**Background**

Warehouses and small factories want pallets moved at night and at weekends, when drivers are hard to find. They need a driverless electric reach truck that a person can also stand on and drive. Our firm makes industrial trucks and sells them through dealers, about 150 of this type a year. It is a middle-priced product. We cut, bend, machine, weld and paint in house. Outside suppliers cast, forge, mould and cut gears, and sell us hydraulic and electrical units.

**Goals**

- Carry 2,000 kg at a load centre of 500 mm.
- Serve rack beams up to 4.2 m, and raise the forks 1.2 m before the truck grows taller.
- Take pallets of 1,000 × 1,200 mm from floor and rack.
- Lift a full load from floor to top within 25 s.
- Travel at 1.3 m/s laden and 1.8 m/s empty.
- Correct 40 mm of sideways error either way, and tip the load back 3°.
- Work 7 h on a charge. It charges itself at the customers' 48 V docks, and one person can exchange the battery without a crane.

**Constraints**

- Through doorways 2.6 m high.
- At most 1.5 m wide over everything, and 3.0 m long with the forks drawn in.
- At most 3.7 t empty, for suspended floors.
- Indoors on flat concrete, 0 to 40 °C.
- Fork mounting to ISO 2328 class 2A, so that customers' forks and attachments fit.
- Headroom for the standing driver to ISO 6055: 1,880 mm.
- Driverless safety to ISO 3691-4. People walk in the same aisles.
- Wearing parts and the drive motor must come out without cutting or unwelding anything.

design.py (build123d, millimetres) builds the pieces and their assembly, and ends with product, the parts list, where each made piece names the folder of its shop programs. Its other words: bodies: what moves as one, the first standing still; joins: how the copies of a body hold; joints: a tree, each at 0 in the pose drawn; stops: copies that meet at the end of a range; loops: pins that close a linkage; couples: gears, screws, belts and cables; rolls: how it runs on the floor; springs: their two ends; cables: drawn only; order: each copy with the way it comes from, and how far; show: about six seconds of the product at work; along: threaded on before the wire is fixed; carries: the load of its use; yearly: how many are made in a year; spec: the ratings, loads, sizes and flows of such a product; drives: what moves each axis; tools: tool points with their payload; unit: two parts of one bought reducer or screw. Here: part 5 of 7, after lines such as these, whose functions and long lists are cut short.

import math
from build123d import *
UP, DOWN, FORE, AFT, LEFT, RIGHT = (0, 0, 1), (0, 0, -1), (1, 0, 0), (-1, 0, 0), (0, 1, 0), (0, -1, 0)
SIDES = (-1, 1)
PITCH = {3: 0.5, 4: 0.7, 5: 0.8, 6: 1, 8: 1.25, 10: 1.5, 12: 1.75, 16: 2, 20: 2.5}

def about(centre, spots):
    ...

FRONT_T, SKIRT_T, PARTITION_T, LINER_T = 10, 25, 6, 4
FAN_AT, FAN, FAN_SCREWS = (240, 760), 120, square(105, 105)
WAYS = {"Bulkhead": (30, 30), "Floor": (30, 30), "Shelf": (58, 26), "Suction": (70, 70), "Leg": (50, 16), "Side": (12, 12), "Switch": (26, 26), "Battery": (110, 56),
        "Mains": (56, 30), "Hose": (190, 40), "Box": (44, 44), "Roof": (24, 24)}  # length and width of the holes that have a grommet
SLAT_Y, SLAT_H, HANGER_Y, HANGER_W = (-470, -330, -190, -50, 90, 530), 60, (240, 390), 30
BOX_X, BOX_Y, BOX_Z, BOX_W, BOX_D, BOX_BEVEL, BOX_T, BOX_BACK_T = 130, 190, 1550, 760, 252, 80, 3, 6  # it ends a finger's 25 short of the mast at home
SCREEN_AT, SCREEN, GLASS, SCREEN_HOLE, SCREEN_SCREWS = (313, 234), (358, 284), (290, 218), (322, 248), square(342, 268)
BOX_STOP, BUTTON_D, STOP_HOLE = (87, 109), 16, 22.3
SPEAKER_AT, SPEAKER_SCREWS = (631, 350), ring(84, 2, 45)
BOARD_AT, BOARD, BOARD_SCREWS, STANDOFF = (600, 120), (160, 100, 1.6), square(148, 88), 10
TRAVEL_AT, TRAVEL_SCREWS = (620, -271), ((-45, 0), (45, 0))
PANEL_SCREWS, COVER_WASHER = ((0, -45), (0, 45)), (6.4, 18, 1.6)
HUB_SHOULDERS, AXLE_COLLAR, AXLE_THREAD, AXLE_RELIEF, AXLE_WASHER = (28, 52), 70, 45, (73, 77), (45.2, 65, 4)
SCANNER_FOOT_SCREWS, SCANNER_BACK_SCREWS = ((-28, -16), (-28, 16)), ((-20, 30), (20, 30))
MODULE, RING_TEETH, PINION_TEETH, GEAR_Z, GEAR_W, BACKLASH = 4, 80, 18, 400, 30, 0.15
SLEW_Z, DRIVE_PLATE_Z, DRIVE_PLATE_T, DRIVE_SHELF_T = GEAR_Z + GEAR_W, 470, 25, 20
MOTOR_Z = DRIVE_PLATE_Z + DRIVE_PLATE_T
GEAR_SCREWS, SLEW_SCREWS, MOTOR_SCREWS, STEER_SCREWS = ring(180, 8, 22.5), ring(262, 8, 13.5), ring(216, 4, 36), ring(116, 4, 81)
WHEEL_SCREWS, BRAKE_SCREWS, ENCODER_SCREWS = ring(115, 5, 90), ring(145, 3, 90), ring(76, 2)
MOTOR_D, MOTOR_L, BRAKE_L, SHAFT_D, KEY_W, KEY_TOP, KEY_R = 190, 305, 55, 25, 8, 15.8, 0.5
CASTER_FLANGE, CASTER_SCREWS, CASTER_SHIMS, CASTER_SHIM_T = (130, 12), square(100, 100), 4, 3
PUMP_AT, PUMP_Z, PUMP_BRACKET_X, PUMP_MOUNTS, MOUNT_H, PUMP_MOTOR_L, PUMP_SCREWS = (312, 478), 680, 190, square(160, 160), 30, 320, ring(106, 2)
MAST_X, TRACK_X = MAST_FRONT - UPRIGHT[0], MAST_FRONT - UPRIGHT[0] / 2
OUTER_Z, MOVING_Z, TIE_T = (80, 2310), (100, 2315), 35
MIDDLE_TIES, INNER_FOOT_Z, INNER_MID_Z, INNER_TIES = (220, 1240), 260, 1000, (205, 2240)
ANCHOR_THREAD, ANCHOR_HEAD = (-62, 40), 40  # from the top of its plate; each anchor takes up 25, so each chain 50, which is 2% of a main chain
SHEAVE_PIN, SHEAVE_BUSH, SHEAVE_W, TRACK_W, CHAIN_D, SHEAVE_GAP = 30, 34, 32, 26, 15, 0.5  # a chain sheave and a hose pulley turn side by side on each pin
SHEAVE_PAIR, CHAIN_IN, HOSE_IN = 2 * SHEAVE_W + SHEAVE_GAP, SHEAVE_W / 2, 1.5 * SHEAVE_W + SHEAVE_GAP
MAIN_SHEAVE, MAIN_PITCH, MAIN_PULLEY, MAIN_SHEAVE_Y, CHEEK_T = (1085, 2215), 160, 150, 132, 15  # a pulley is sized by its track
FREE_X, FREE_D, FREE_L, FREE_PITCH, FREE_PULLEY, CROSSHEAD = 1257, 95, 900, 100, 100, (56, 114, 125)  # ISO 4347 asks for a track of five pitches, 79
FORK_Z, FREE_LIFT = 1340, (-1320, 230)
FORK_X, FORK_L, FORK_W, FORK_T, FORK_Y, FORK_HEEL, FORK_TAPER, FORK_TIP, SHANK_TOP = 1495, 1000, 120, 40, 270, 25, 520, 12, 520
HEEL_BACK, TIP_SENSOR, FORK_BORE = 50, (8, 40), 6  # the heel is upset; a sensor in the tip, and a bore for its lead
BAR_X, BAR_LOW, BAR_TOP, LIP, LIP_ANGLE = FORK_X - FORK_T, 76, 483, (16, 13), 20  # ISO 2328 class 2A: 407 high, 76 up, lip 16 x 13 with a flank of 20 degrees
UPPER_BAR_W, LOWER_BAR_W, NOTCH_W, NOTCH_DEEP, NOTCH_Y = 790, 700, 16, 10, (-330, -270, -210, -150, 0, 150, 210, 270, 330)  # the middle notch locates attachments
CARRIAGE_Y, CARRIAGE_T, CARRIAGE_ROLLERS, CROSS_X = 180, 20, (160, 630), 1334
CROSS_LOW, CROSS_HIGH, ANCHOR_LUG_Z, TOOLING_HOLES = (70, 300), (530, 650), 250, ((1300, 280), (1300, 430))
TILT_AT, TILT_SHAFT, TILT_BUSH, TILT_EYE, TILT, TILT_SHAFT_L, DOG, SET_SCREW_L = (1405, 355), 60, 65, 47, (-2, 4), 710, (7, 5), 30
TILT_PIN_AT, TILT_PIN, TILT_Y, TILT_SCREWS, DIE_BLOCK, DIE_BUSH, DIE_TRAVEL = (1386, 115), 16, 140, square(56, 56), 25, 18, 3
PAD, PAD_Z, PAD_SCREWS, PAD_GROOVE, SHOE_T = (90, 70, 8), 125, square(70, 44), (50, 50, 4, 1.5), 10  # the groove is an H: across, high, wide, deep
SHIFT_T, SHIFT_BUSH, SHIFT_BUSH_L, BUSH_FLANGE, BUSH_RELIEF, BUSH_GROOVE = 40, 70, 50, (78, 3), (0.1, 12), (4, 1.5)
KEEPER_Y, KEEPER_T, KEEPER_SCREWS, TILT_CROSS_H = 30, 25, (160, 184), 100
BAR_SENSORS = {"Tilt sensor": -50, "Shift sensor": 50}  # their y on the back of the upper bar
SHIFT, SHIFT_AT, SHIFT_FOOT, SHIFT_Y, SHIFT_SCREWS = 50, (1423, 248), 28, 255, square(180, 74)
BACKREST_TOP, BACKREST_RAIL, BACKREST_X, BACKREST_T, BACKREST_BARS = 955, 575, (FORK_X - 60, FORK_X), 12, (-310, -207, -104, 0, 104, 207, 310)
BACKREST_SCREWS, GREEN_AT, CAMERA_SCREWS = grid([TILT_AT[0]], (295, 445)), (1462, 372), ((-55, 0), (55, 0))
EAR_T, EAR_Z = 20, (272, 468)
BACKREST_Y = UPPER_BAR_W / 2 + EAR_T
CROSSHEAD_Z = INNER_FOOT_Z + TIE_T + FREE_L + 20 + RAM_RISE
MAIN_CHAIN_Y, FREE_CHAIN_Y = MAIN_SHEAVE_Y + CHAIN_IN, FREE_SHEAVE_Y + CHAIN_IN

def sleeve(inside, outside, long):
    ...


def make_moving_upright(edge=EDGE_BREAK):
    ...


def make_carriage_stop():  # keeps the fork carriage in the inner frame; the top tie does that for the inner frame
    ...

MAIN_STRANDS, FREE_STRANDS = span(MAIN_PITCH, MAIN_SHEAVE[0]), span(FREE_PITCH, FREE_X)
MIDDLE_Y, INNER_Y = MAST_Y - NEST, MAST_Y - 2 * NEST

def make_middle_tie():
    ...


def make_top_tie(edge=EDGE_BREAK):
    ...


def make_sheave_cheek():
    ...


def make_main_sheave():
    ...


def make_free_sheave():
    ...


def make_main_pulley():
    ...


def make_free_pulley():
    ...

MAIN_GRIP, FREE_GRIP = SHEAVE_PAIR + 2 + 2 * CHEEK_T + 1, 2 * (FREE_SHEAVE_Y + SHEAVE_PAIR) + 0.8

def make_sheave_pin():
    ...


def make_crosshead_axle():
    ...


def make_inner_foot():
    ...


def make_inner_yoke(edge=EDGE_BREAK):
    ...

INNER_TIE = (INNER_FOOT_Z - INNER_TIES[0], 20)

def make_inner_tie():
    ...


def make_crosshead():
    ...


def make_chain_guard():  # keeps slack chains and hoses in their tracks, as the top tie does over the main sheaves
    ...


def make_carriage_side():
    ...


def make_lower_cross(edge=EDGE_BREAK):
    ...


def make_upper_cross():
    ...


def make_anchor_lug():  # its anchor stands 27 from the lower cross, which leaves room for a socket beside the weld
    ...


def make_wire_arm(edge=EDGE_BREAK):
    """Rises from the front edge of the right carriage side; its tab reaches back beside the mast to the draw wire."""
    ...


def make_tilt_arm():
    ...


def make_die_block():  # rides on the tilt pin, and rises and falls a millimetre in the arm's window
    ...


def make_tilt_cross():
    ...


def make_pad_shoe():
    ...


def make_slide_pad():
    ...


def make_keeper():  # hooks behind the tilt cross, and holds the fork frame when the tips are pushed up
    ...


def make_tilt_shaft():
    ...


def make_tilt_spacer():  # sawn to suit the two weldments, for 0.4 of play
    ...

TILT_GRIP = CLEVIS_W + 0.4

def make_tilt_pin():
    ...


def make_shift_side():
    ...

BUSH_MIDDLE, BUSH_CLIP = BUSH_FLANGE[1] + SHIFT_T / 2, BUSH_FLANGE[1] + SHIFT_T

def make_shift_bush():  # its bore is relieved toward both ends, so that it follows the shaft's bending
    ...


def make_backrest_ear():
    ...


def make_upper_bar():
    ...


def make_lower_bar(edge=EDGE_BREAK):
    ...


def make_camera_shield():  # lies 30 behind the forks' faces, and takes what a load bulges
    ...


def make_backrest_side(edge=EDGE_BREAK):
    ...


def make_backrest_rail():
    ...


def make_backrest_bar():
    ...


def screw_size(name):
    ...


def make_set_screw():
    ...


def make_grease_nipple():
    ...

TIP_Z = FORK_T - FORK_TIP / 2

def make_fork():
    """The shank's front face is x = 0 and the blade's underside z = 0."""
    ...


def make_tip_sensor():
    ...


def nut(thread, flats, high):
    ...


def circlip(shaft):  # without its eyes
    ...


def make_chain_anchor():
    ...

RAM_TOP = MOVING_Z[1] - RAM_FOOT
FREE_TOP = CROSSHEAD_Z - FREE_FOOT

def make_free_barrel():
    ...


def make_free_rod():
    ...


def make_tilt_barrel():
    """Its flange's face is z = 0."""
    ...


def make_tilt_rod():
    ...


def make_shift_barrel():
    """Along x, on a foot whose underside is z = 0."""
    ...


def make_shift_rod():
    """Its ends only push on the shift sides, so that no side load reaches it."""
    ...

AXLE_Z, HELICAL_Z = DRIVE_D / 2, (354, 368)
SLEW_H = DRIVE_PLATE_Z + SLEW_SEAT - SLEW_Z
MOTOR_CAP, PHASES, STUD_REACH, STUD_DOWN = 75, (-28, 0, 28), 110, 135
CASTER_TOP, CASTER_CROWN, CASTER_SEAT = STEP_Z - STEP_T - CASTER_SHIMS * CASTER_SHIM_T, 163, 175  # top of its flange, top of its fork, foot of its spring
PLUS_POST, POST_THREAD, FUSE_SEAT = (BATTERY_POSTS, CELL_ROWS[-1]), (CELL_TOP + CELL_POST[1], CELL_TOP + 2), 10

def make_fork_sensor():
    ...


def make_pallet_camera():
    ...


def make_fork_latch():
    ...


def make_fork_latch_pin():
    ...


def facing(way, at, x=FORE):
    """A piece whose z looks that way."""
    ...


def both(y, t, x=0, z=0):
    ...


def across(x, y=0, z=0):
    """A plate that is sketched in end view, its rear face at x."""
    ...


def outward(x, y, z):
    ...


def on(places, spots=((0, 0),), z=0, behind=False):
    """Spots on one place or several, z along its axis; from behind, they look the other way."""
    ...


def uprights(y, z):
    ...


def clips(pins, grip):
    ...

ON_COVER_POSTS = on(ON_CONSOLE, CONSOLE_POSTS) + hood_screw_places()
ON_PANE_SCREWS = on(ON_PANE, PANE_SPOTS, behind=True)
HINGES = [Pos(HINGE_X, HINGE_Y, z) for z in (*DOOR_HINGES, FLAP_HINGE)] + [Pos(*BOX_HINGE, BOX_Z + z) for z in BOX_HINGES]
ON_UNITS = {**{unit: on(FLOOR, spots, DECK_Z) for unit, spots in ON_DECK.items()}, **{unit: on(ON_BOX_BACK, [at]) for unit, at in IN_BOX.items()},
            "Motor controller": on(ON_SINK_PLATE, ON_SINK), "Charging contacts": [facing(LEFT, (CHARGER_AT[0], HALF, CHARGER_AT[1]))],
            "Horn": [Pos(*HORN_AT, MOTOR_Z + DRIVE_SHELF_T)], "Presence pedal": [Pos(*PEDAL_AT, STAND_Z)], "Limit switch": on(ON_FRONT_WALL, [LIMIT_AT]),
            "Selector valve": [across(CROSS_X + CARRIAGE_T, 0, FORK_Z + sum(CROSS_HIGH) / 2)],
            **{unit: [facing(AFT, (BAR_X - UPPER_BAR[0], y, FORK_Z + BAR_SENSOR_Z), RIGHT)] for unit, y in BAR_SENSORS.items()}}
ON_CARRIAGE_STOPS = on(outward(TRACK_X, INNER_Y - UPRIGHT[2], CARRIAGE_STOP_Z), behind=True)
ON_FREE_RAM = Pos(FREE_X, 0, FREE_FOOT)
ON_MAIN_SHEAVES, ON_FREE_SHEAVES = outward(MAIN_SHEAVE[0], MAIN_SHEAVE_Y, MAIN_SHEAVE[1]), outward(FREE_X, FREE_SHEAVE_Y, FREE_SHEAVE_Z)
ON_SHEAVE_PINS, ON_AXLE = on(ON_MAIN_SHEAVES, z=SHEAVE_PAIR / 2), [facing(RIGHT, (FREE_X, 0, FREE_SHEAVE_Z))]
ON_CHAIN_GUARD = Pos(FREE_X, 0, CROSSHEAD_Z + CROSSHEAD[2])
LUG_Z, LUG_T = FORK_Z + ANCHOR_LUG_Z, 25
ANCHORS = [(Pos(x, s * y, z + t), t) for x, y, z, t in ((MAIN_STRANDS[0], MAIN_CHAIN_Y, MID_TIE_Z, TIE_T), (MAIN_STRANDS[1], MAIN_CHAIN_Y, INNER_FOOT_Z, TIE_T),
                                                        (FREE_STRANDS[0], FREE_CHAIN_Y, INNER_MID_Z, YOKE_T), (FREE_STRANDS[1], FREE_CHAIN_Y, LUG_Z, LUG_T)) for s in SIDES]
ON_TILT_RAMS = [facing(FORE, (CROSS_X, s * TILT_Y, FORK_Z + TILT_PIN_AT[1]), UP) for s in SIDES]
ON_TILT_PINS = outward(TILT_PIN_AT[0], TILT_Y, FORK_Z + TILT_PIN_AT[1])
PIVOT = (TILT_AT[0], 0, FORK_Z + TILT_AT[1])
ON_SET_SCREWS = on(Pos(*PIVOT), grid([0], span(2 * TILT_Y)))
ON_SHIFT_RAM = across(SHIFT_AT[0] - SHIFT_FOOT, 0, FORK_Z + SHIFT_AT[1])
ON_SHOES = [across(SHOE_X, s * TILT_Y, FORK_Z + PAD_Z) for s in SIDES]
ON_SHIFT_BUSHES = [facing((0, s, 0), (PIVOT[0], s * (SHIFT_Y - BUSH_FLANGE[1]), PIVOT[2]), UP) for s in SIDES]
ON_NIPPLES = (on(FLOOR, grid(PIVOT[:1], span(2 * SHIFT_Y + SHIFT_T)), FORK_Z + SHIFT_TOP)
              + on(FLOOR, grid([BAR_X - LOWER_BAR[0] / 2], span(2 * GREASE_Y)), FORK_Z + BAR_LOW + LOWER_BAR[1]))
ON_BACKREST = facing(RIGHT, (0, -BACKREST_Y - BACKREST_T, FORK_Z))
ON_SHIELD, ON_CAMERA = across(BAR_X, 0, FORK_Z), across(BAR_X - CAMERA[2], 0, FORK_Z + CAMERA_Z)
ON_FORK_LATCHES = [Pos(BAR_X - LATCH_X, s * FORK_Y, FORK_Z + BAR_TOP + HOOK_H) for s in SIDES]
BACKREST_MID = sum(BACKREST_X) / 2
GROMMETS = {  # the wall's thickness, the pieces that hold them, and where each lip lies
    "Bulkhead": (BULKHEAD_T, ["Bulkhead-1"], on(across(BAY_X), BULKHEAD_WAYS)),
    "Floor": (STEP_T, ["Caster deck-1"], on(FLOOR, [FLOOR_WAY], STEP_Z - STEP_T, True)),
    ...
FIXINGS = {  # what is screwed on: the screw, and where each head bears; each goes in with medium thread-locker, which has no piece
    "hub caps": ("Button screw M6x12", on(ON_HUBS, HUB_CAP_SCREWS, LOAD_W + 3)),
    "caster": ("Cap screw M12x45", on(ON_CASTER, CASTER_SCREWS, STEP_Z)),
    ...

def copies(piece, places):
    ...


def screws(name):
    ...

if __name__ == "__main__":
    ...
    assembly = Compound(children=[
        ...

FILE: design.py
        *copies(make_moving_upright(), uprights(MIDDLE_Y, MOVING_Z[0]) + uprights(INNER_Y, MOVING_Z[0])),  # Moving upright
        *copies(make_carriage_stop(), ON_CARRIAGE_STOPS),  # Carriage stop
        *copies(make_middle_tie(), [Pos(0, 0, z) for z in MIDDLE_TIES]),  # Middle tie
        Pos(0, 0, MOVING_Z[1]) * make_top_tie(),  # Top tie-1
        *copies(make_sheave_cheek(), both(MAIN_SHEAVE_Y - 1 - CHEEK_T, CHEEK_T, *MAIN_SHEAVE) + both(MAIN_SHEAVE_Y + SHEAVE_PAIR + 1, CHEEK_T, *MAIN_SHEAVE)),  # Sheave cheek
        *copies(make_main_sheave(), ON_MAIN_SHEAVES),  # Main sheave
        *copies(make_free_sheave(), ON_FREE_SHEAVES),  # Free sheave
        *copies(make_main_pulley(), on(ON_MAIN_SHEAVES, z=SHEAVE_W + SHEAVE_GAP)),  # Main pulley
        *copies(make_free_pulley(), on(ON_FREE_SHEAVES, z=SHEAVE_W + SHEAVE_GAP)),  # Free pulley
        *copies(sleeve(SHEAVE_PIN, SHEAVE_BUSH, SHEAVE_W - 2), on(ON_MAIN_SHEAVES + ON_FREE_SHEAVES, z=1)),  # Sheave bush
        *copies(make_sheave_pin(), ON_SHEAVE_PINS),  # Sheave pin
        *copies(make_crosshead_axle(), ON_AXLE),  # Crosshead axle
        *copies(circlip(SHEAVE_PIN), clips(ON_SHEAVE_PINS, MAIN_GRIP) + clips(ON_AXLE, FREE_GRIP)),  # Circlip 30
        Pos(0, 0, INNER_FOOT_Z) * make_inner_foot(),  # Inner foot-1
        Pos(0, 0, INNER_MID_Z) * make_inner_yoke(),  # Inner yoke-1
        *copies(make_inner_tie(), [across(MAST_X - INNER_TIE[1], 0, z + INNER_TIE[0] / 2) for z in INNER_TIES]),  # Inner tie
        ON_FREE_RAM * make_free_barrel(),  # Free barrel-1
        ON_FREE_RAM * make_free_rod(),  # Free rod-1
        Pos(FREE_X, 0, CROSSHEAD_Z) * make_crosshead(),  # Crosshead-1
        ON_CHAIN_GUARD * make_chain_guard(),  # Chain guard-1
        *copies(make_chain_anchor(), [p for p, t in ANCHORS]),  # Chain anchor
        *copies(nut(16, 24, 14.8), [p for p, t in ANCHORS] + [p * Pos(0, 0, -t - 14.8) for p, t in ANCHORS]),  # Anchor nut
        *copies(make_carriage_side(), both(CARRIAGE_Y, CARRIAGE_T, 0, FORK_Z)),  # Carriage side
        across(CROSS_X, 0, FORK_Z) * make_lower_cross(),  # Lower cross-1
        across(CROSS_X, 0, FORK_Z + sum(CROSS_HIGH) / 2) * make_upper_cross(),  # Upper cross-1
        *copies(make_anchor_lug(), [Pos(FREE_STRANDS[1], s * FREE_CHAIN_Y, LUG_Z) for s in SIDES]),  # Anchor lug
        Pos(0, 0, FORK_Z) * make_wire_arm(),  # Wire arm-1
        *copies(sleeve(TILT_SHAFT, TILT_BUSH, CARRIAGE_T), both(CARRIAGE_Y, CARRIAGE_T, PIVOT[0], PIVOT[2])),  # Tilt bush
        *copies(make_tilt_barrel(), ON_TILT_RAMS),  # Tilt barrel
        *copies(make_tilt_rod(), ON_TILT_RAMS),  # Tilt rod
        *copies(make_tilt_pin(), ON_TILT_PINS),  # Tilt pin
        *copies(circlip(TILT_PIN), clips(ON_TILT_PINS, TILT_GRIP)),  # Circlip 16
        *copies(make_tilt_arm(), both(TILT_Y - CARRIAGE_T / 2, CARRIAGE_T, 0, FORK_Z)),  # Tilt arm

        *copies(make_die_block(), ON_TILT_PINS),  # Die block
        *copies(sleeve(TILT_PIN, DIE_BUSH, CARRIAGE_T), on(ON_TILT_PINS, z=-CARRIAGE_T / 2)),  # Die bush
        ON_SHIFT_RAM * Pos(0, 0, -CARRIAGE_T) * make_tilt_cross(),  # Tilt cross-1
        *copies(make_pad_shoe(), ON_SHOES),  # Pad shoe
        *copies(make_slide_pad(), on(ON_SHOES, z=SHOE_T)),  # Slide pad
        facing(RIGHT, PIVOT) * make_tilt_shaft(),  # Tilt shaft-1
        *copies(make_tilt_spacer(), outward(PIVOT[0], TILT_Y + CARRIAGE_T / 2 + 0.2, PIVOT[2])),  # Tilt spacer
        *copies(make_set_screw(), on(ON_SET_SCREWS, z=TILT_SHAFT / 2 - DOG[1] + 1 + SET_SCREW_L)),  # Set screw
        ON_SHIFT_RAM * make_shift_barrel(),  # Shift barrel-1
        ON_SHIFT_RAM * make_shift_rod(),  # Shift rod-1
        *copies(make_shift_side(), both(SHIFT_Y, SHIFT_T, 0, FORK_Z)),  # Shift side
        *copies(make_shift_bush(), ON_SHIFT_BUSHES),  # Shift bush
        *copies(circlip(SHIFT_BUSH), on(ON_SHIFT_BUSHES, z=BUSH_CLIP + 0.05)),  # Circlip 70
        *copies(make_grease_nipple(), ON_NIPPLES),  # Grease nipple
        facing(UP, (BAR_X, 0, FORK_Z + BAR_TOP), LEFT) * make_upper_bar(),  # Upper bar-1
        facing(DOWN, (BAR_X, 0, FORK_Z + BAR_LOW), RIGHT) * make_lower_bar(),  # Lower bar-1
        *copies(make_keeper(), both(KEEPER_Y - KEEPER_T / 2, KEEPER_T, 0, FORK_Z)),  # Keeper
        *copies(make_fork(), [Pos(FORK_X, s * FORK_Y, FORK_Z) for s in SIDES]),  # Fork
        *copies(make_tip_sensor(), [across(FORK_X + FORK_L, s * FORK_Y, FORK_Z + TIP_Z) for s in SIDES]),  # Tip sensor
        *copies(make_fork_latch(), ON_FORK_LATCHES),  # Fork latch
        *copies(make_fork_latch_pin(), ON_FORK_LATCHES),  # Fork latch pin
        *copies(make_backrest_ear(), both(UPPER_BAR_W / 2, EAR_T, 0, FORK_Z)),  # Backrest ear
        *copies(make_backrest_side(), both(BACKREST_Y, BACKREST_T, 0, FORK_Z)),  # Backrest side
        *copies(make_backrest_rail(), [facing(UP, (BACKREST_MID, 0, FORK_Z + z), LEFT) for z in (BACKREST_RAIL, BACKREST_TOP - BACKREST_T)]),  # Backrest rail
        *copies(make_backrest_bar(), [facing(LEFT, (BACKREST_MID, y - 4, FORK_Z + (BACKREST_RAIL + BACKREST_TOP) / 2), UP) for y in BACKREST_BARS]),  # Backrest bar
        ON_SHIELD * make_camera_shield(),  # Camera shield-1
        ON_CAMERA * make_pallet_camera(),  # Pallet camera-1
        ON_BACKREST * Pos(*GREEN_AT) * make_fork_sensor(),  # Fork sensor-1
        *screws("Button screw M3x6"),  # Button screw M3x6
        *screws("Button screw M3x8"),  # Button screw M3x8
        *screws("Button screw M4x10"),  # Button screw M4x10
        *screws("Button screw M4x12"),  # Button screw M4x12
        *screws("Button screw M6x10"),  # Button screw M6x10
        *screws("Button screw M6x12"),  # Button screw M6x12
        *screws("Button screw M6x16"),  # Button screw M6x16
        *screws("Cap screw M3x6"),  # Cap screw M3x6
        *screws("Cap screw M3x8"),  # Cap screw M3x8
        *screws("Cap screw M4x8"),  # Cap screw M4x8
        *screws("Cap screw M4x10"),  # Cap screw M4x10
        *screws("Cap screw M4x30"),  # Cap screw M4x30
        *screws("Cap screw M5x20"),  # Cap screw M5x20
        *screws("Cap screw M5x45"),  # Cap screw M5x45
        *screws("Cap screw M6x10"),  # Cap screw M6x10
        *screws("Cap screw M6x12"),  # Cap screw M6x12
        *screws("Cap screw M6x16"),  # Cap screw M6x16
        *screws("Cap screw M6x45"),  # Cap screw M6x45
        *screws("Cap screw M6x70"),  # Cap screw M6x70
        *screws("Cap screw M8x10"),  # Cap screw M8x10
        *screws("Cap screw M8x12"),  # Cap screw M8x12
        *screws("Cap screw M8x16"),  # Cap screw M8x16
        *screws("Cap screw M8x20"),  # Cap screw M8x20
        *screws("Cap screw M8x25"),  # Cap screw M8x25
        *screws("Cap screw M8x35"),  # Cap screw M8x35
        *screws("Cap screw M8x65"),  # Cap screw M8x65
        *screws("Cap screw M10x20"),  # Cap screw M10x20
        *screws("Cap screw M10x25"),  # Cap screw M10x25
        *screws("Cap screw M10x30"),  # Cap screw M10x30
        *screws("Cap screw M10x35"),  # Cap screw M10x35
        *screws("Cap screw M10x45"),  # Cap screw M10x45
        *screws("Cap screw M10x70"),  # Cap screw M10x70
        *screws("Cap screw M12x35"),  # Cap screw M12x35
        *screws("Cap screw M12x40"),  # Cap screw M12x40
        *screws("Cap screw M12x45"),  # Cap screw M12x45
        *screws("Cap screw M12x55"),  # Cap screw M12x55
        *screws("Cap screw M16x30"),  # Cap screw M16x30
        *screws("Cap screw M16x45"),  # Cap screw M16x45
    ])


# ======== What each piece is

WHITE, BLACK, GREY, BRIGHT, ZINC = "#e9e9e3 paint", "#1e1f23 paint", "#8d9096 paint", "bare steel", "zinc steel"
S235, S355, DC01, C45, ALLOY = "mild steel S235", "structural steel S355", "steel DC01", "steel C45", "alloy steel 42CrMo4"
MADE = [
    (S235, WHITE, "Right wall, Left wall, Front wall, Rear skirt, Partition, Stand floor, Tank shelf, Pump bracket, Roller bar, Deck, Console post, Hood post, Post liner, "
                  "Roof plate, Rear beam, Roof bar, Roof slat, Box hanger, Pedestal, Pedestal side, Scanner shelf, Tip shelf, Leg nose, Tank stop, Box back, "
                  "Door stop, Rear rail, Well side, Caster deck, Shelf ledge, Shelf corner, Lock pad"),
    (DC01, WHITE, "Wiring duct, Duct cap, Tunnel, Tunnel cap, Ceiling, Ceiling hatch, Battery door, Roller flap, Rear cover, Box band, Box floor, Box frame, Box door"),
    (S355, WHITE, "Bulkhead, Drive shelf, Bay floor, Leg rail, Leg plate, Right leg cover, Left leg cover, Leg sole, Scanner bracket"),
    (S355, BLACK, "Reach lug, Reach side, Reach deck, Reach beam, Outer upright, Moving upright, Stiffener, Foot tie, Low tie, Mid tie, Tie rib, Middle tie, Top tie, Sheave cheek, Inner foot, Inner yoke, Inner tie, Crosshead, "
                  "Carriage side, Lower cross, Upper cross, Anchor lug, Tilt arm, Tilt cross, Shift side, Upper bar, Lower bar, Load hub, Drive plate, "
                  "Battery lock, Hose guide, Pad shoe, Keeper, Backrest ear, Camera shield"),
    (S235, BLACK, "Head plate, Clamp plate, Saddle, Backrest side, Backrest rail, Backrest bar, Chain guard, Screen bar, Wire arm"),
    (DC01, BLACK, "Hub cap, Stop plate, Tank strap"),
    (DC01, "#c9dc3c paint", "Key guard"),
    (DC01, ZINC, "Mast shim, Web shim, Caster shim"),
    (S355, BRIGHT, "Stub axle, Roller stub"),
    (S235, ZINC, "Rail stop, Carriage stop, Manifold, Tilt spacer"),
    (C45, BRIGHT, "Ring gear, Steering pinion, Bearing spacer"),
    (C45, ZINC, "Main sheave, Free sheave"),
    (ALLOY, BRIGHT, "Reach pin, Sheave pin, Crosshead axle, Tilt pin"),
    (ALLOY, "chrome", "Tilt shaft"),
    ("phosphor bronze", "bronze", "Wear plug, Slide pad, Die block, Shift bush"),
    ("acetal (POM)", "black plastic", "Main pulley, Free pulley"),
    ("aluminium 5052-H32", "aluminium", "Rating plate, Heat sink plate"),
    ("ABS", "#17181b plastic", "Console, Hood"),
    ("PC", "clear", "Mast screen"),
    ("HDPE", "#d8d4c4 plastic", "Oil tank"),
    ("rubber NR", "black rubber", "Floor mat"),
    ("FR4", "green", "Interface board"),
]
pieces = {name: {"folder": name.lower().replace(" ", "_"), "material": material, "finish": finish} for material, finish, names in MADE for name in names.split(", ")}


def thread(d, ends, spots=((0, 0),), axis="z", male=False, pitch=None):
    k = "xyz".index(axis)
    return [{"male": male, "d": d, "pitch": pitch or PITCH[d], "from": [*s[:k], ends[0], *s[k:]], "to": [*s[:k], ends[1], *s[k:]]} for s in spots]


def bought(sold_as, *parts, **more):
    """A unit as it is sold, and its pieces: name, material, finish, grams and any threads."""
    for name, material, finish, grams, *threads in parts:
        pieces[name] = {"bought": sold_as, "material": material, "finish": finish, "grams": grams, **({"threads": threads[0]} if threads else {}), **more}


for screw, _ in FIXINGS.values():
    pieces[screw] = {"bought": ("ISO7380 " if screw.startswith("Button") else "ISO4762 ") + screw.split()[-1]}
for screw in ("Cap screw M16x45", "Cap screw M16x30", "Cap screw M10x30", "Button screw M6x16", "Button screw M3x8"):
    pieces[screw]["finish"] = "blackened steel"
pieces["Lock nut"], pieces["Anchor nut"], pieces["Plug screw"] = {"bought": "ISO4035 M10"}, {"bought": "ISO4032 M16"}, {"bought": "ISO4026 M12x30"}
pieces["Washer M10"] = {"bought": "ISO7089 M10"}
bought("dog-point set screw ISO 4028, M10 x 30", ("Set screw", "steel", "blackened steel", 13, thread(10, (0, DOG[1] - SET_SCREW_L), male=True)))
PLASTIC, DARK, ALU, GROUND = "pa6", "black plastic", "aluminium", "ground steel"
bought("AC traction motor 48 V 5 kW, 20 N m at 2400 rpm, 55 N m peak, 150 A", ("Traction motor", "steel", BLACK, 24000),
       ("Traction motor cap", ALU, ALU, 2000, thread(6, (MOTOR_CAP, MOTOR_CAP - 20), BRAKE_SCREWS)), ("Traction rotor", "steel", BRIGHT, 13000))
bought("spring-applied parking brake 60 N m, 48 V 50 W", ("Brake", "steel", ZINC, 5600, thread(4, (BRAKE_L, BRAKE_L - 10), ENCODER_SCREWS)), ("Brake disc", "steel", BRIGHT, 700))
bought("hollow-shaft incremental encoder 1024 lines, 5 V", ("Motor encoder", ALU, DARK, 200))
bought("helical and spiral bevel wheel gearbox 20.8:1, oil bath, wheel load 2400 kg", ("Gearbox case", "cast iron", BLACK, 30000, thread(10, (GEAR_Z, 378), GEAR_SCREWS)), ("Gearbox input", "steel", BRIGHT, 800),
       ("Gearbox layshaft", "steel", BRIGHT, 2800), ("Gearbox output", "steel", BRIGHT, 8000, thread(12, (0, 22), about((0, AXLE_Z), WHEEL_SCREWS), "y")))
bought("polyurethane drive wheel 340 x 130, five bolts, 2400 kg", ("Drive rim", "cast iron", BLACK, 16000), ("Drive tyre", "polyurethane", "#c97f4a plastic", 5300))
bought("four-point slewing bearing 140 x 290 x 43, greased and sealed", ("Slewing inner ring", "steel", BRIGHT, 4800),
       ("Slewing outer ring", "steel", BRIGHT, 9300, thread(10, (SLEW_H, SLEW_H - 26), SLEW_SCREWS)))
bought("steering gear motor 48 V 600 W, planetary 60:1, 105 N m, 210 N m peak, absolute encoder", ("Steering motor", ALU, ALU, 9000),
       ("Steering motor shaft", "steel", BRIGHT, 700, thread(8, (SLEW_Z - MOTOR_Z - GEAR_W - 1, SLEW_Z - MOTOR_Z - 8))))
bought("large washer ISO 7093, 6.4 x 18 x 1.6", ("Cover washer", "steel", "blackened steel", 2.8))
bought("rubber grommet for a 33 hole in a 5 wall, bore 25", ("Tank grommet", "rubber NBR", "black rubber", 7))
for name, (wall, *_) in GROMMETS.items():
    long, wide = WAYS[name]
    grams = 115 if name == "Hose" else round((2 * long + wide) * (wall + 7) / 280)
    bought(f"split rubber grommet for a {f'{long} x {wide} slot' if long > wide else f'{wide} hole'} in a {wall} wall", (f"{name} grommet", "rubber NBR", "black rubber", grams))
bought("shaft end washer 9 x 40 x 4", ("End washer", "steel", ZINC, 37))
bought("sprung twin-wheel stabiliser caster 125 x 45, polyurethane, 1000 kg on its stop, 22 of travel on a compression spring, wire 8, outer 49, free length 145, 8.5 active coils, ground ends, 71 N/mm",
       ("Caster plate", "steel", BLACK, 3900, thread(12, (CASTER_TOP, CASTER_TOP - CASTER_FLANGE[1]), CASTER_SCREWS)), ("Caster spring", "spring steel", "green paint", 530),
       ("Caster ram", "steel", BRIGHT, 3300), ("Caster fork", "steel", BLACK, 3000), ("Caster wheels", "cast iron", "#b08a45 plastic", 4600))
bought("press-on polyurethane tyre 260 x 98 x 200, 2600 kg", ("Load tyre", "polyurethane on a steel band", "#94793f plastic", 4800))
bought("taper roller bearing 30210, 50 x 90 x 21.75", ("Bearing cup", "bearing steel 100Cr6", GROUND, 178), ("Bearing cone", "bearing steel 100Cr6", GROUND, 362))
bought("radial shaft lip seal 70 x 90 x 5, NBR, for grease", ("Hub seal", "rubber NBR", "black rubber", 25))
bought("shim rings DIN 988, 50 x 62, in steps of 0.05", ("Hub shim", "steel", BRIGHT, 5))
bought("hardened thrust washer 45 x 65 x 4", ("Axle washer", "steel", BRIGHT, 54))
bought("bearing lock nut GUK M45 x 1.5, self-locking with a nylon insert", ("Axle nut", "steel", BRIGHT, 120, thread(AXLE_THREAD, (0, 10), pitch=1.5)))
bought("AC pump motor 48 V 8 kW, 2600 rpm, 230 A", ("Pump motor", "steel", BLACK, 40000, thread(10, (0, 20), PUMP_SCREWS)), ("Pump motor cap", ALU, ALU, 2000))
bought("gear pump 12 cm3, 31 l/min, 210 bar", ("Gear pump", ALU, ALU, 3400))
bought("rubber buffer mount 40 x 30 M8, stud 8 mm and tapped hole", ("Rubber mount", "steel and rubber", "black rubber", 85, thread(8, (0, -8), male=True) + thread(8, (MOUNT_H, MOUNT_H - 13))))
bought("push-in filler and breather cap", ("Filler cap", PLASTIC, "red plastic", 70))
bought("push-in tank filter 10 um with suction pipe, 40 l/min", ("Return filter", ALU, ALU, 600))
bought("lift cylinder 50/40 x 1600, single-acting, burst valve, 180 bar", ("Main barrel", "steel", BLACK, 13500, thread(12, (0, 26))), ("Main rod", "steel", "chrome", 20500, thread(12, (RAM_TOP, RAM_TOP - 26))))
bought("lift cylinder 80/50 x 775, single-acting, burst valve, 180 bar", ("Free barrel", "steel", BLACK, 17500, thread(12, (0, 26))), ("Free rod", "steel", "chrome", 14500, thread(20, (FREE_TOP, FREE_TOP + 24), male=True)))
bought("reach cylinder 50/30 x 560, double-acting, cushioned, 180 bar", ("Reach barrel", "steel", BLACK, 6500), ("Reach rod", "steel", "chrome", 4700))
bought("tilt cylinder 50/30 x 28, front flange and clevis, holding valve, 180 bar", ("Tilt barrel", "steel", BLACK, 1500, thread(8, (0, -20), TILT_SCREWS)), ("Tilt rod", "steel", "chrome", 900))
bought("side shift cylinder 45/25 x 100, through rod, holding valve, 180 bar", ("Shift barrel", "steel", BLACK, 3500), ("Shift rod", "steel", "chrome", 2200))
bought("mast guide roller bearing 40 x 89.6 x 32, sealed, in steps of 0.2 to suit its track", ("Mast roller", "bearing steel 100Cr6", GROUND, 885), ("Mast roller race", "bearing steel 100Cr6", GROUND, 215))
bought("mast guide roller bearing 40 x 119.6 x 32, sealed, in steps of 0.2 to suit its track", ("Reach roller", "bearing steel 100Cr6", GROUND, 2035), ("Reach roller race", "bearing steel 100Cr6", GROUND, 215))
bought("anchor bolt M16 for leaf chain BL544, with its pin", ("Chain anchor", "steel", ZINC, 295, thread(16, ANCHOR_THREAD[::-1], male=True)))
bought("wrapped composite bush 30 x 34 x 30", ("Sheave bush", "steel with bronze and PTFE lining", "bronze", 45))
bought("wrapped composite bush 60 x 65 x 20", ("Tilt bush", "steel with bronze and PTFE lining", "bronze", 75))
bought("wrapped composite bush 16 x 18 x 20", ("Die bush", "steel with bronze and PTFE lining", "bronze", 8))
bought("grease nipple DIN 71412 A, M8 x 1.25", ("Grease nipple", "steel", ZINC, 4, thread(8, (0, -5.5), male=True)))
for shaft, size, grams in ((16, "1, groove 15.2 x 1.1", 0.7), (25, "1.2, groove 23.9 x 1.3", 1.9), (30, "1.5, groove 28.6 x 1.6", 3.2), (70, "2.5, groove 67 x 2.65", 22)):
    bought(f"shaft circlip DIN 471 {shaft} x {size}", (f"Circlip {shaft}", "spring steel", "blackened steel", grams), flexible=True)
bought("forged fork ISO 2328 class 2A, 120 x 40 x 1000, 1250 kg at 500, tested to ISO 2330, bored by its maker for a tip sensor",
       ("Fork", ALLOY, BLACK, 51300, thread(TIP_SENSOR[0], (FORK_L, FORK_L - TIP_SENSOR[1] - 4), [(0, TIP_Z)], "x", pitch=1)))
bought("photoelectric fork tip sensor M8 x 1, 24 V, background suppression to 300 mm", ("Tip sensor", "stainless steel", DARK, 12, thread(TIP_SENSOR[0], (-1, -TIP_SENSOR[1]), male=True, pitch=1)))
bought("spring latch pin 15 for forks, in a knurled sleeve", ("Fork latch", "steel", ZINC, 30), ("Fork latch pin", "steel", ZINC, 55))
bought("weld-on hinge leaf 34 x 21, eye 8", ("Hinge leaf", "mild steel S235", WHITE, 26))
bought("hinge pin 8 x 68, knurled under its head", ("Hinge pin", "steel", ZINC, 29))
bought("spring bolt M12, pin 6, stroke 9, with a rest position that keeps it out of the battery's way", ("Spring bolt", "steel", ZINC, 20, thread(12, (0, -FRONT_T), male=True)), ("Spring bolt pin", "steel", ZINC, 40))
bought("quarter-turn cabinet latch 48 x 86, ramped cam, with a lock", ("Latch housing", PLASTIC, DARK, 30), ("Latch cam", "zinc", DARK, 40))
bought("valve-regulated lead gel traction battery 48 V 400 Ah, 24 cells in a steel tray", ("Battery tray", "steel", BLACK, 95000),
       ("Battery cells", "lead and PP", "#3f7f7a plastic", 525000, thread(10, POST_THREAD, [PLUS_POST])))
bought("battery post fuse 425 A 80 V, in an insulated holder for an M10 post", ("Battery fuse", PLASTIC, "red plastic", 180))
bought("heavy-duty conveyor roller 50 x 315, spindle 20, 700 kg", ("Battery roller", "steel", ZINC, 1450), ("Battery roller spindle", "steel", ZINC, 850))
bought("battery plug and socket 48 V, 450 A on 120 mm2, 900 A for a minute", ("Battery plug", "PC", "grey plastic", 600))
bought("six-way selector valve 24 V 30 W, 250 bar, with a junction box", ("Selector valve", "steel", BLACK, 2600))
bought("terminal strip, 64 ways, with eight blade fuses", ("Terminal strip", PLASTIC, "grey plastic", 600))
bought("proportional valve, three sections, 24 V, with seat valves that shut without current, relief at 180 bar and at 100 bar for the reach, lowering regulator, lift pressure sensor", ("Valve block", "steel", ZINC, 14000))
bought("AC motor controller 48 V 450 A, CAN, safe torque off, brake output", ("Motor controller", ALU, DARK, 2800))
bought("steering controller 48 V 70 A, CAN", ("Steering controller", ALU, DARK, 900))
bought("valve controller 24 V, eight 2 A outputs with a supply input of their own, CAN", ("Valve controller", ALU, DARK, 450))
bought("line contactor 48 V 250 A, 600 A for a minute, coil 24 V", ("Contactor", PLASTIC, DARK, 900))
bought("two-pole line contactor 48 V 80 A, mirror contact, coil 24 V", ("Steering contactor", PLASTIC, DARK, 450))
bought("two-channel safety relay 24 V 8 A, two instant contacts and two delayed by 1.5 s", ("Safety relay", PLASTIC, "yellow plastic", 350))
bought("covered fuse block 48 V with a minus bar: traction 200 A, pump 250 A, charging 125 A, steering 50 A, converter 15 A", ("Fuse block", PLASTIC, "grey plastic", 700))
bought("isolated converter 48 V to 24 V 20 A, fused", ("Converter", ALU, ALU, 1100))
bought("fanless navigation computer 24 V 60 W", ("Computer", ALU, ALU, 2600))
bought("two-channel safety controller 24 V", ("Safety controller", PLASTIC, "yellow plastic", 600))
bought("Ethernet switch with dual-band Wi-Fi, 24 V", ("Radio switch", ALU, "blue paint", 450))
bought("low-profile roof antenna 2.4 and 5 GHz, IP67, with its gasket, 1 m of coaxial lead and an RP-SMA plug", ("Antenna", "ASA", "white plastic", 120))
bought("charging contact plate 48 V 100 A, with a pilot contact", ("Charging contacts", "copper", "copper", 1300))
bought("horn 24 V 3 A", ("Horn", "steel", GREY, 300))
bought("flat presence pedal switch 24 V", ("Presence pedal", "steel", DARK, 600))
bought("photoelectric limit switch 24 V with background suppression, set to 95 mm, for the mast's home position", ("Limit switch", PLASTIC, "#c0606a plastic", 200))
bought("axial fan 120 mm, 24 V 8 W", ("Fan", PLASTIC, DARK, 300, thread(4, (0, 38), FAN_SCREWS)))
bought("filter grille 92 x 92 for a control cabinet", ("Box vent", PLASTIC, DARK, 40))
bought("draw-wire encoder 6 m, CAN, 24 V", ("Wire encoder", ALU, ALU, 1500), ("Encoder face", PLASTIC, DARK, 20))
bought("obstacle laser scanner 270 degrees, 24 V 4 W", ("Scanner base", ALU, "#23305e paint", 150, thread(4, (0, 8), SCANNER_BACK_SCREWS, "x")), ("Scanner head", "PC", DARK, 100))
bought("3D navigation lidar 360 degrees, 24 V 10 W", ("Navigation lidar", ALU, "#3b2226 plastic", 600))
bought("3D pallet camera 24 V 8 W", ("Pallet camera", ALU, DARK, 350))
bought("photoelectric load sensor 24 V", ("Fork sensor", PLASTIC, "#3fbf8f plastic", 80))
bought("inclinometer +-10 degrees, 0.05 degrees, CAN, 24 V", ("Tilt sensor", ALU, DARK, 140))
bought("miniature draw-wire sensor 150 mm, CAN, 24 V", ("Shift sensor", ALU, DARK, 150))
bought("self-adhesive foam pad 44 x 60 x 30", ("Post pad", "foam", "#c9dc3c plastic", 8))
bought("ultrasonic side sensor 24 V", ("Side sensor", PLASTIC, DARK, 50))
bought("amber LED warning lamp 24 V 3 W", ("Marker lamp", "PC", "#f0961e plastic", 90))
bought("blue LED spot lamp 24 V 10 W", ("Spot lamp", ALU, "#20243f paint", 450))
bought("LED work lamp 24 V 15 W", ("Work lamp", ALU, "#23282b paint", 450))
bought("emergency stop button 22 mm, 40 mm head, twist release, 2 NC", ("Stop button body", PLASTIC, DARK, 14, thread(22, (-13, -0.5), male=True, pitch=1.5)),
       ("Stop button head", PLASTIC, "red plastic", 14), ("Stop button contacts", PLASTIC, "grey plastic", 28))
bought("fixing ring M22 x 1.5", ("Fixing ring", PLASTIC, "grey plastic", 4, thread(22, (0, 6), pitch=1.5)))
bought("key switch 22 mm, off, manual, automatic", ("Key switch", "zinc", "chrome", 70, thread(22, (-13, -0.5), male=True, pitch=1.5)))
bought("lit push button 16 mm, 24 V", ("Push button", PLASTIC, "#34383c plastic", 14, thread(BUTTON_D, (-14, -0.5), male=True, pitch=1)))
bought("panel nut M16 x 1", ("Button nut", "brass", "nickel", 4, thread(BUTTON_D, (0, 4), pitch=1)))
bought("15 inch touchscreen panel 24 V 20 W", ("Touchscreen", ALU, "#161a28 paint", 3600, thread(4, (0, 8.5), SCREEN_SCREWS)), ("Screen glass", "glass", "#3d5f8c plastic", 240))
bought("voice speaker 8 ohm 3 W", ("Speaker", "steel", DARK, 200, thread(4, (0, 8), SPEAKER_SCREWS)))
bought("fingertip lever module, four levers, CAN, brass inserts", ("Lever module", PLASTIC, DARK, 450, thread(4, (0, 9), PANEL_SCREWS)))
bought("proportional travel lever, forward and back, sprung to neutral, two channels, brass inserts", ("Travel lever", PLASTIC, DARK, 200, thread(4, (0, 9), TRAVEL_SCREWS)))
bought("battery and hour display 24 V, CAN, brass inserts", ("Display", PLASTIC, "#2e3238 plastic", 200, thread(4, (0, 10), PANEL_SCREWS)))
bought("steering input unit with friction brake and 164 mm hand wheel", ("Steering sensor", ALU, DARK, 350, thread(4, (0, 9), PANEL_SCREWS)), ("Hand wheel", PLASTIC, DARK, 300))
bought("hexagon standoff M3 x 10, male and female", ("Standoff", "brass", "nickel", 2, thread(3, (0, -BOX_BACK_T), male=True) + thread(3, (STANDOFF, 3))))


# ======== Order of assembly. Each step also says which body its copies belong to, and what they are joined to.

bodies, joins = {"frame": []}, []
BOTH = ((1, -1), (2, 1))  # a pair's copy, and its side


def n(name, first=1, last=None):
    return [f"{name}-{k}" for k in range(first, (last or first) + 1)]


def put(body, names, way=None, travel=0, path=None, **joined):
    """body: one for all the copies, or one for each. weld=, press= and so on name what each copy is joined to."""
    for k, name in enumerate(names):
        if body:
            bodies.setdefault(body if isinstance(body, str) else body[k], []).append(name)
        joins.extend([name, other, kind] for kind, others in joined.items() for other in others)
    return [{"put": names, **({"path": path} if path else {"from": way, "travel": travel} if way else {})}]


def group(name, steps, way, travel=0, path=None):
    return [{"group": name, "steps": steps}] + put(None, ["@" + name], way, travel, path)


def seams(kind, *pairs):
    joins.extend([a, b, kind] for a, b in pairs)
    return []


def way_of(place):
    return tuple(round(v, 4) + 0.0 for v in place.z_axis.direction)


def screw_in(body, *fixed, travel=None):
    """Screws that come from one side go in together, unless each has a travel of its own."""
    steps = []
    for what in fixed:
        screw, places = FIXINGS[what]
        before = sum(len(FIXINGS[key][1]) for key in list(FIXINGS)[:list(FIXINGS).index(what)] if FIXINGS[key][0] == screw)
        ways = [way_of(place) for place in places]
        for k, way in enumerate(dict.fromkeys(ways)):
            names = [f"{screw}-{before + i + 1}" for i in range(len(ways)) if ways[i] == way]
            for batch, far in zip(([name] for name in names), travel) if isinstance(travel, list) else [(names, travel or screw_size(screw)[1] + 4)]:
                steps += put(body if isinstance(body, str) else body[k], batch, way, far)
    return steps


def each(steps_of, among=BOTH):
    return [step for item in among for step in steps_of(*item)]


def clip_on(body, name, first, pin, ways):
    return [step for k, way in enumerate(ways) for step in put(body, n(name, first + k), way, 12, snap=pin)]


def fit_units(*names, way=UP, travel=200, body="frame"):
    return [step for name in names for step in put(body, n(name, 1, len(ON_UNITS[name])), way, travel) + screw_in(body, name, travel=None if name == "Motor controller" else travel)]


def fit_grommets(*names):
    return [step for name in names for wall, hosts, places in [GROMMETS[name]] for k, place in enumerate(places)
            for step in put("frame", n(f"{name} grommet", k + 1), way_of(place), wall + 8, snap=[hosts[k % len(hosts)]])]


def weld_stubs(body, first, hosts):
    return each(lambda k, s: put(body, n("Roller stub", first + 2 * k - 2, first + 2 * k - 1), (0, s, 0), 30, weld=[hosts[k - 1]]))


def fit_rollers(body, first):
    name, less = ("Reach roller", 0) if first == 1 else ("Mast roller", 4)
    return each(lambda k, s: put([body, f"roller {k}"], n(f"{name} race", k - less) + n(name, k - less), (0, s, 0), 40) + seams("press", (f"{name} race-{k - less}", f"Roller stub-{k}"))
                + put(body, n("Wear plug", k), (0, s, 0), 20, press=n("Roller stub", k)) + put(body, n("Plug screw", k), (0, -s, 0), 50), [(first + i, SIDES[i // 2]) for i in range(4)])


def fit_anchors(body, first):
    return each(lambda k, s: group(f"anchor {k}", put(body, n("Chain anchor", k)) + put(body, n("Anchor nut", k), DOWN, 80), UP, 70) + put(body, n("Anchor nut", k + 8), DOWN, 45), [(first, -1), (first + 1, 1)])


def sheave_with_bush(body, name, k, s, bush):
    return put(body, n(name, k)) + put(body, n("Sheave bush", bush), (0, s, 0), 40, press=n(name, k))


def hang(body, *hinges, pressed_in=len(HINGES)):
    return [step for k in hinges for step in put(body, n("Hinge pin", k), UP, 75, press=n("Hinge leaf", k + pressed_in))]


def stop_button(body, k, way):
    back = tuple(-v for v in way)
    return put(body, n("Stop button body", k) + n("Stop button head", k), way, 30) + put(body, n("Fixing ring", k), back, 20) + put(body, n("Stop button contacts", k), back, 20)


BULK, WALLS, FRONT = n("Bulkhead"), n("Right wall") + n("Left wall"), n("Front wall")
LEG_COVERS = n("Right leg cover") + n("Left leg cover")
frame = (  # MAG fillet welds, in a jig
    put("frame", BULK)
    + each(lambda k, s: group(f"leg {k}", put("frame", n("Leg plate", k), weld=BULK) + put("frame", n("Stub axle", k), (0, s, 0), 40, weld=n("Leg plate", k))
                              + put("frame", n("Leg rail", k), (0, -s, 0), 40, weld=n("Leg plate", k) + BULK), FORE, 60))
    + put("frame", n("Reach lug", 1, 2), AFT, 40, weld=BULK)
    + put("frame", n("Bay floor"), FORE, 60, weld=BULK + n("Leg rail", 1, 2) + n("Leg plate", 1, 2))
    + put("frame", n("Roller bar", 1, 2), UP, 60, weld=n("Bay floor"))
    + put("frame", n("Stand floor"), AFT, 60, weld=BULK) + put("frame", n("Well side"), UP, 60, weld=BULK + n("Stand floor"))
    + put("frame", n("Caster deck"), UP, 60, weld=BULK + n("Well side")) + put("frame", n("Rear skirt"), AFT, 60, weld=n("Stand floor") + n("Well side") + n("Caster deck"))
    + put("frame", n("Partition"), UP, 200, weld=BULK + n("Stand floor") + n("Rear skirt"))
    + put("frame", n("Tunnel"), UP, 200, weld=BULK + n("Stand floor") + n("Partition")) + put("frame", n("Tunnel cap"), UP, 60, weld=n("Tunnel"))
    + put("frame", n("Drive shelf"), LEFT, 60, weld=BULK + n("Partition")) + put("frame", n("Pump bracket"), UP, 60, weld=BULK + n("Drive shelf"))
    + put("frame", n("Shelf ledge"), LEFT, 60, weld=n("Partition"))
    + put("frame", FRONT, FORE, 60, weld=n("Bay floor")) + put("frame", n("Door stop", 1, 2), RIGHT, 80, weld=FRONT)
    + put("frame", n("Deck"), UP, 100, weld=BULK + FRONT) + put("frame", n("Lock pad"), DOWN, 40, weld=n("Deck")) + put("frame", n("Console post", 1, 4), UP, 80, weld=n("Deck"))
    + put("frame", n("Right wall"), RIGHT, 200, weld=BULK + FRONT + n("Rear skirt") + n("Caster deck") + n("Bay floor"))
    + put("frame", n("Left wall"), LEFT, 200, weld=BULK + FRONT + n("Rear skirt") + n("Drive shelf") + n("Bay floor"))
    + put("frame", n("Shelf corner"), UP, 400, weld=n("Left wall")) + put("frame", n("Rear rail"), AFT, 40, weld=n("Partition") + n("Left wall"))
    + put("frame", n("Hood post", 1, 2), UP, 60, weld=n("Rear rail")) + put("frame", n("Hood post", 3, 4), UP, 60, weld=FRONT)
    + put("frame", n("Wiring duct"), UP, 1000, weld=BULK + n("Right wall")) + put("frame", n("Duct cap"), UP, 60, weld=n("Wiring duct"))
    + each(lambda k, s: put("frame", n("Post liner", k), UP, 950, weld=[WALLS[k - 1]]) + put("frame", n("Scanner shelf", k), (-1, s, 0), 60, weld=[WALLS[k - 1]])
           + put("frame", n("Leg sole", k), DOWN, 60, weld=n("Leg plate", k))
           + put("frame", [LEG_COVERS[k - 1]], UP, 220, weld=n("Leg rail", k) + n("Leg sole", k) + n("Bay floor") + [WALLS[k - 1]]) + put("frame", n("Leg nose", k), FORE, 40, weld=[LEG_COVERS[k - 1]])
           + put("frame", n("Tip shelf", k), DOWN, 40, weld=n("Leg nose", k) + [LEG_COVERS[k - 1]]))
    + put("frame", n("Rear beam"), AFT, 40, weld=WALLS) + put("frame", n("Ceiling"), UP, 100, weld=WALLS + n("Post liner", 1, 2))
    + put("frame", n("Roof bar", 1, 2), UP, 100, weld=WALLS) + put("frame", n("Roof plate"), UP, 40, weld=WALLS + n("Roof bar") + n("Rear beam"))
    + put("frame", n("Roof slat", 1, len(SLAT_Y)) + n("Box hanger", 1, 2), UP, 100, weld=n("Roof bar", 1, 2))
    + put("frame", n("Pedestal"), UP, 40, weld=n("Roof plate")) + put("frame", n("Pedestal side", 1, 2), UP, 200, weld=n("Pedestal"))
    + put("frame", n("Hinge leaf", 1, 3), RIGHT, 30, weld=n("Right wall")))


def load_wheel(k, s):
    body, hub, out, inward = f"load wheel {k}", n("Load hub", k), (0, s, 0), (0, -s, 0)
    return group(body, put(body, hub) + put(body, n("Load tyre", k), out, 110, press=hub)
                 + put([body, "frame"], n("Bearing cup", k) + n("Bearing cone", k), inward, 40) + put("frame", n("Bearing spacer", k), out, 80) + put("frame", n("Hub shim", k), out, 60)
                 + put([body, "frame"], n("Bearing cup", k + 2) + n("Bearing cone", k + 2), out, 50)
                 + seams("press", *[(f"Bearing cup-{i}", hub[0]) for i in (k, k + 2)]) + put(body, n("Hub seal", k), inward, 20, press=hub), out, 130) \
        + put("frame", n("Axle washer", k), out, 30) + put("frame", n("Axle nut", k), out, 30) + put(body, n("Hub cap", k), out, 20)


caster = (put(["frame", "frame", "caster ram", "caster", "caster wheels"], ["Caster plate-1", "Caster spring-1", "Caster ram-1", "Caster fork-1", "Caster wheels-1"])
          + [step for shim in n("Caster shim", 1, CASTER_SHIMS) for step in put("frame", [shim], UP, 110)])
drive_unit = (
    put(["steering", "traction rotor", "layshaft", "drive wheel"], ["Gearbox case-1", "Gearbox input-1", "Gearbox layshaft-1", "Gearbox output-1"])
    + put("drive wheel", n("Drive rim") + n("Drive tyre"), RIGHT, 200) + screw_in("drive wheel", "drive wheel")
    + put("steering", n("Ring gear"), UP, 60) + put(["steering", "frame"], n("Slewing inner ring") + n("Slewing outer ring"), UP, 60) + screw_in("steering", "ring gear")
    + put("frame", n("Drive plate"), UP, 40) + screw_in("frame", "slewing ring")
    + put(["frame", "steering pinion"], n("Steering motor") + n("Steering motor shaft"), UP, 120) + screw_in("frame", "steering motor", travel=420)
    + put("steering pinion", n("Steering pinion"), DOWN, 50) + put("steering pinion", n("End washer"), DOWN, 20) + screw_in("steering pinion", "pinion"))
traction_motor = (  # from above, before the tank's shelf
    put(["frame", "frame", "traction rotor"], n("Traction motor") + n("Traction motor cap") + n("Traction rotor"), path=[[0, 0, 120], [-30, -30, 0], [0, 0, 680]]) + screw_in("frame", "traction motor", travel=720)
    + put(["frame", "traction rotor"], n("Brake") + n("Brake disc"), UP, 400) + screw_in("frame", "brake", travel=420)
    + put("frame", n("Motor encoder"), UP, 350) + screw_in("frame", "motor encoder", travel=350))

OUTERS, MIDDLES, INNERS, SIDE_PLATES = n("Outer upright", 1, 2), n("Moving upright", 1, 2), n("Moving upright", 3, 4), n("Carriage side", 1, 2)
tilt_frame = (
    put("tilt frame", n("Tilt cross"))
    + each(lambda k, s: put("tilt frame", n("Tilt arm", k), (0, s, 0), 30, weld=n("Tilt cross")) + put("tilt frame", n("Pad shoe", k), FORE, 20, weld=n("Tilt arm", k))
           + group(f"die block {k}", put(f"die block {k}", n("Die block", k)) + put(f"die block {k}", n("Die bush", k), (0, s, 0), 30, press=n("Die block", k)), (0, s, 0), 60))
    + put("tilt frame", n("Slide pad", 1, 2), FORE, 20) + screw_in("tilt frame", "slide pads")
    + put(["tilt frame", "fork frame"], n("Shift barrel") + n("Shift rod"), FORE, 80) + screw_in("tilt frame", "shift barrel"))
fork_frame = (
    put("fork frame", n("Upper bar")) + put("fork frame", n("Shift side", 1, 2), AFT, 60, weld=n("Upper bar")) + put("fork frame", n("Lower bar"), FORE, 60, weld=n("Shift side", 1, 2))
    + each(lambda k, s: put("fork frame", n("Backrest ear", k), (0, s, 0), 30, weld=n("Upper bar")) + put("fork frame", n("Shift bush", k), (0, -s, 0), 60, press=n("Shift side", k))
           + clip_on("fork frame", "Circlip 70", k, n("Shift bush", k), [(0, s, 0)]))
    + put("fork frame", n("Grease nipple", 1, 4), UP, 20) + fit_units(*BAR_SENSORS, way=AFT, travel=70, body="fork frame"))

carriage = (
    put("carriage", n("Lower cross")) + put("carriage", n("Anchor lug", 1, 2), AFT, 40, weld=n("Lower cross"))
    + each(lambda k, s: put("carriage", n("Carriage side", k), (0, s, 0), 40, weld=n("Lower cross"))) + put("carriage", n("Upper cross"), FORE, 60, weld=SIDE_PLATES)
    + put("carriage", n("Wire arm"), FORE, 30, weld=SIDE_PLATES[:1]) + weld_stubs("carriage", 13, SIDE_PLATES) + fit_rollers("carriage", 13)
    + each(lambda k, s: put("carriage", n("Tilt bush", k), (0, s, 0), 30, press=n("Carriage side", k)) + put(["carriage", f"tilt rod {k}"], n("Tilt barrel", k) + n("Tilt rod", k), AFT, 180))
    + fit_units("Selector valve", way=FORE, travel=70, body="carriage") + screw_in("carriage", "tilt barrels") + fit_anchors("carriage", 7) + group("tilt frame", tilt_frame, FORE, 120)
    + each(lambda k, s: put(f"tilt rod {k}", n("Tilt pin", k), (0, -s, 0), 70) + clip_on(f"tilt rod {k}", "Circlip 16", 2 * k - 1, n("Tilt pin", k), [(0, -s, 0), (0, s, 0)]))
    + put("tilt frame", n("Tilt spacer", 1, 2), FORE, 100) + group("fork frame", fork_frame, FORE, 120)
    + put("tilt frame", n("Tilt shaft"), RIGHT, 760) + put("tilt frame", n("Set screw", 1, 2), UP, 25) + put("tilt frame", n("Lock nut", 5, 6), UP, 15)
    + put("fork frame", n("Keeper", 1, 2), DOWN, 160) + screw_in("fork frame", "keepers"))
crosshead = (put("crosshead", n("Crosshead")) + put("crosshead", n("Crosshead axle"), RIGHT, 220)
             + each(lambda k, s: group(f"free sheave {k}", sheave_with_bush(f"free sheave {k}", "Free sheave", k, s, k + 2), (0, s, 0), 80) + put(f"free pulley {k}", n("Free pulley", k), (0, s, 0), 50))
             + clip_on("crosshead", "Circlip 30", 5, n("Crosshead axle"), [LEFT, RIGHT]) + put("crosshead", n("Chain guard"), UP, 20) + screw_in("crosshead", "chain guard"))
inner_frame = (
    put("inner frame", n("Inner foot")) + put("inner frame", INNERS, FORE, 60, weld=n("Inner foot"))
    + put("inner frame", n("Inner yoke") + n("Inner tie", 1, 2), AFT, 160, weld=INNERS) + seams("weld", ("Inner tie-1", "Inner foot-1"))
    + weld_stubs("inner frame", 9, INNERS) + fit_rollers("inner frame", 9) + fit_anchors("inner frame", 3) + fit_anchors("inner frame", 5)
    + group("carriage", carriage, UP, 1000) + put(["inner frame", "crosshead"], n("Free barrel") + n("Free rod"), path=[[0, 0, 760], [25, 0, 0], [0, 0, 1400]]) + screw_in("inner frame", "free barrel")
    + put("inner frame", n("Carriage stop", 1, 2), UP, 80) + screw_in("inner frame", "carriage stops")
    + group("crosshead", crosshead, None, path=[[0, 0, 200], [250, 0, 0]]))
middle_frame = (
    put("middle frame", n("Top tie")) + put("middle frame", n("Sheave cheek", 1, 4) + MIDDLES, DOWN, 40, weld=n("Top tie")) + put("middle frame", n("Middle tie", 1, 2), AFT, 60, weld=MIDDLES)
    + weld_stubs("middle frame", 5, MIDDLES) + fit_rollers("middle frame", 5)
    + each(lambda k, s: group(f"main sheave {k}", sheave_with_bush(f"main sheave {k}", "Main sheave", k, s, k), DOWN, 160) + put(f"main pulley {k}", n("Main pulley", k), DOWN, 160)
           + put("middle frame", n("Sheave pin", k), (0, -s, 0), 120) + clip_on("middle frame", "Circlip 30", 2 * k - 1, n("Sheave pin", k), [(0, -s, 0), (0, s, 0)]))
    + group("inner frame", inner_frame, DOWN, 2300))
mast = (
    put("mast", n("Foot tie")) + each(lambda k, s: put("mast", n("Stiffener", k), (0, s, 0), 40, weld=n("Foot tie")) + put("mast", n("Outer upright", k), FORE, 40, weld=n("Stiffener", k)))
    + put("mast", n("Low tie") + n("Mid tie"), AFT, 420, weld=OUTERS + n("Stiffener", 1, 2)) + put("mast", n("Tie rib"), UP, 60, weld=n("Mid tie"))
    + each(lambda k, s: put("mast", n("Clamp plate", k), (0, s, 0), 50, weld=n("Low tie")) + put("mast", n("Clamp plate", k + 2), (0, s, 0), 50, weld=n("Mid tie"))
           + put("mast", n("Head plate", k), (0, s, 0), 50, weld=n("Mid tie") + n("Outer upright", k)))
    + put("mast", n("Screen bar"), AFT, 40, weld=n("Head plate", 1, 2)) + put("mast", n("Hose guide"), UP, 60, weld=n("Foot tie")) + put("mast", n("Manifold"), UP, 60) + screw_in("mast", "manifold") + fit_anchors("mast", 1)
    + each(lambda k, s: put(["mast", "middle frame"], n("Main barrel", k) + n("Main rod", k), UP, 2200) + put("mast", n("Saddle", k) + n("Saddle", k + 2), (0, -s, 0), 90))
    + screw_in("mast", "main barrels", "saddles") + each(lambda k, s: put("mast", n("Lock nut", k) + n("Lock nut", k + 2), (0, s, 0), 20)) + screw_in("mast", "barrel setting")
    + group("middle frame", middle_frame, UP, 2300) + screw_in("middle frame", "main rods"))
reach_carriage = (
    put("mast", n("Reach beam")) + put("mast", n("Reach lug", 3, 4), AFT, 40, weld=n("Reach beam"))
    + each(lambda k, s: put("mast", n("Reach side", k), (0, s, 0), 40, weld=n("Reach beam"))) + put("mast", n("Reach deck"), UP, 60, weld=n("Reach side", 1, 2))
    + weld_stubs("mast", 1, n("Reach side", 1, 2)) + fit_rollers("mast", 1) + group("mast", mast, UP, 800) + put("mast", n("Mast shim", 1, 4), AFT, 280) + screw_in("mast", "mast")
    + put("mast", n("Web shim", 1, 2), FORE, 100) + screw_in("mast", "mast webs")
    + put("mast", n("Mast screen"), AFT, 30) + put("mast", n("Cover washer", len(ON_COVER_POSTS) + 1, len(ON_COVER_POSTS + ON_PANE_SCREWS)), AFT, 10) + screw_in("mast", "mast screen")
    + put("mast", n("Wire encoder") + n("Encoder face"), RIGHT, 40) + screw_in("mast", "lift encoder")
    + seams("glue", *zip(n("Encoder face", 1, 2), n("Wire encoder", 1, 2))))
backrest = (put("fork frame", n("Backrest rail")) + put("fork frame", n("Backrest bar", 1, len(BACKREST_BARS)), UP, 40, weld=n("Backrest rail", 1, 2)) + put("fork frame", n("Backrest rail", 2), UP, 40)
            + each(lambda k, s: put("fork frame", n("Backrest side", k), (0, s, 0), 40, weld=n("Backrest rail", 1, 2))))
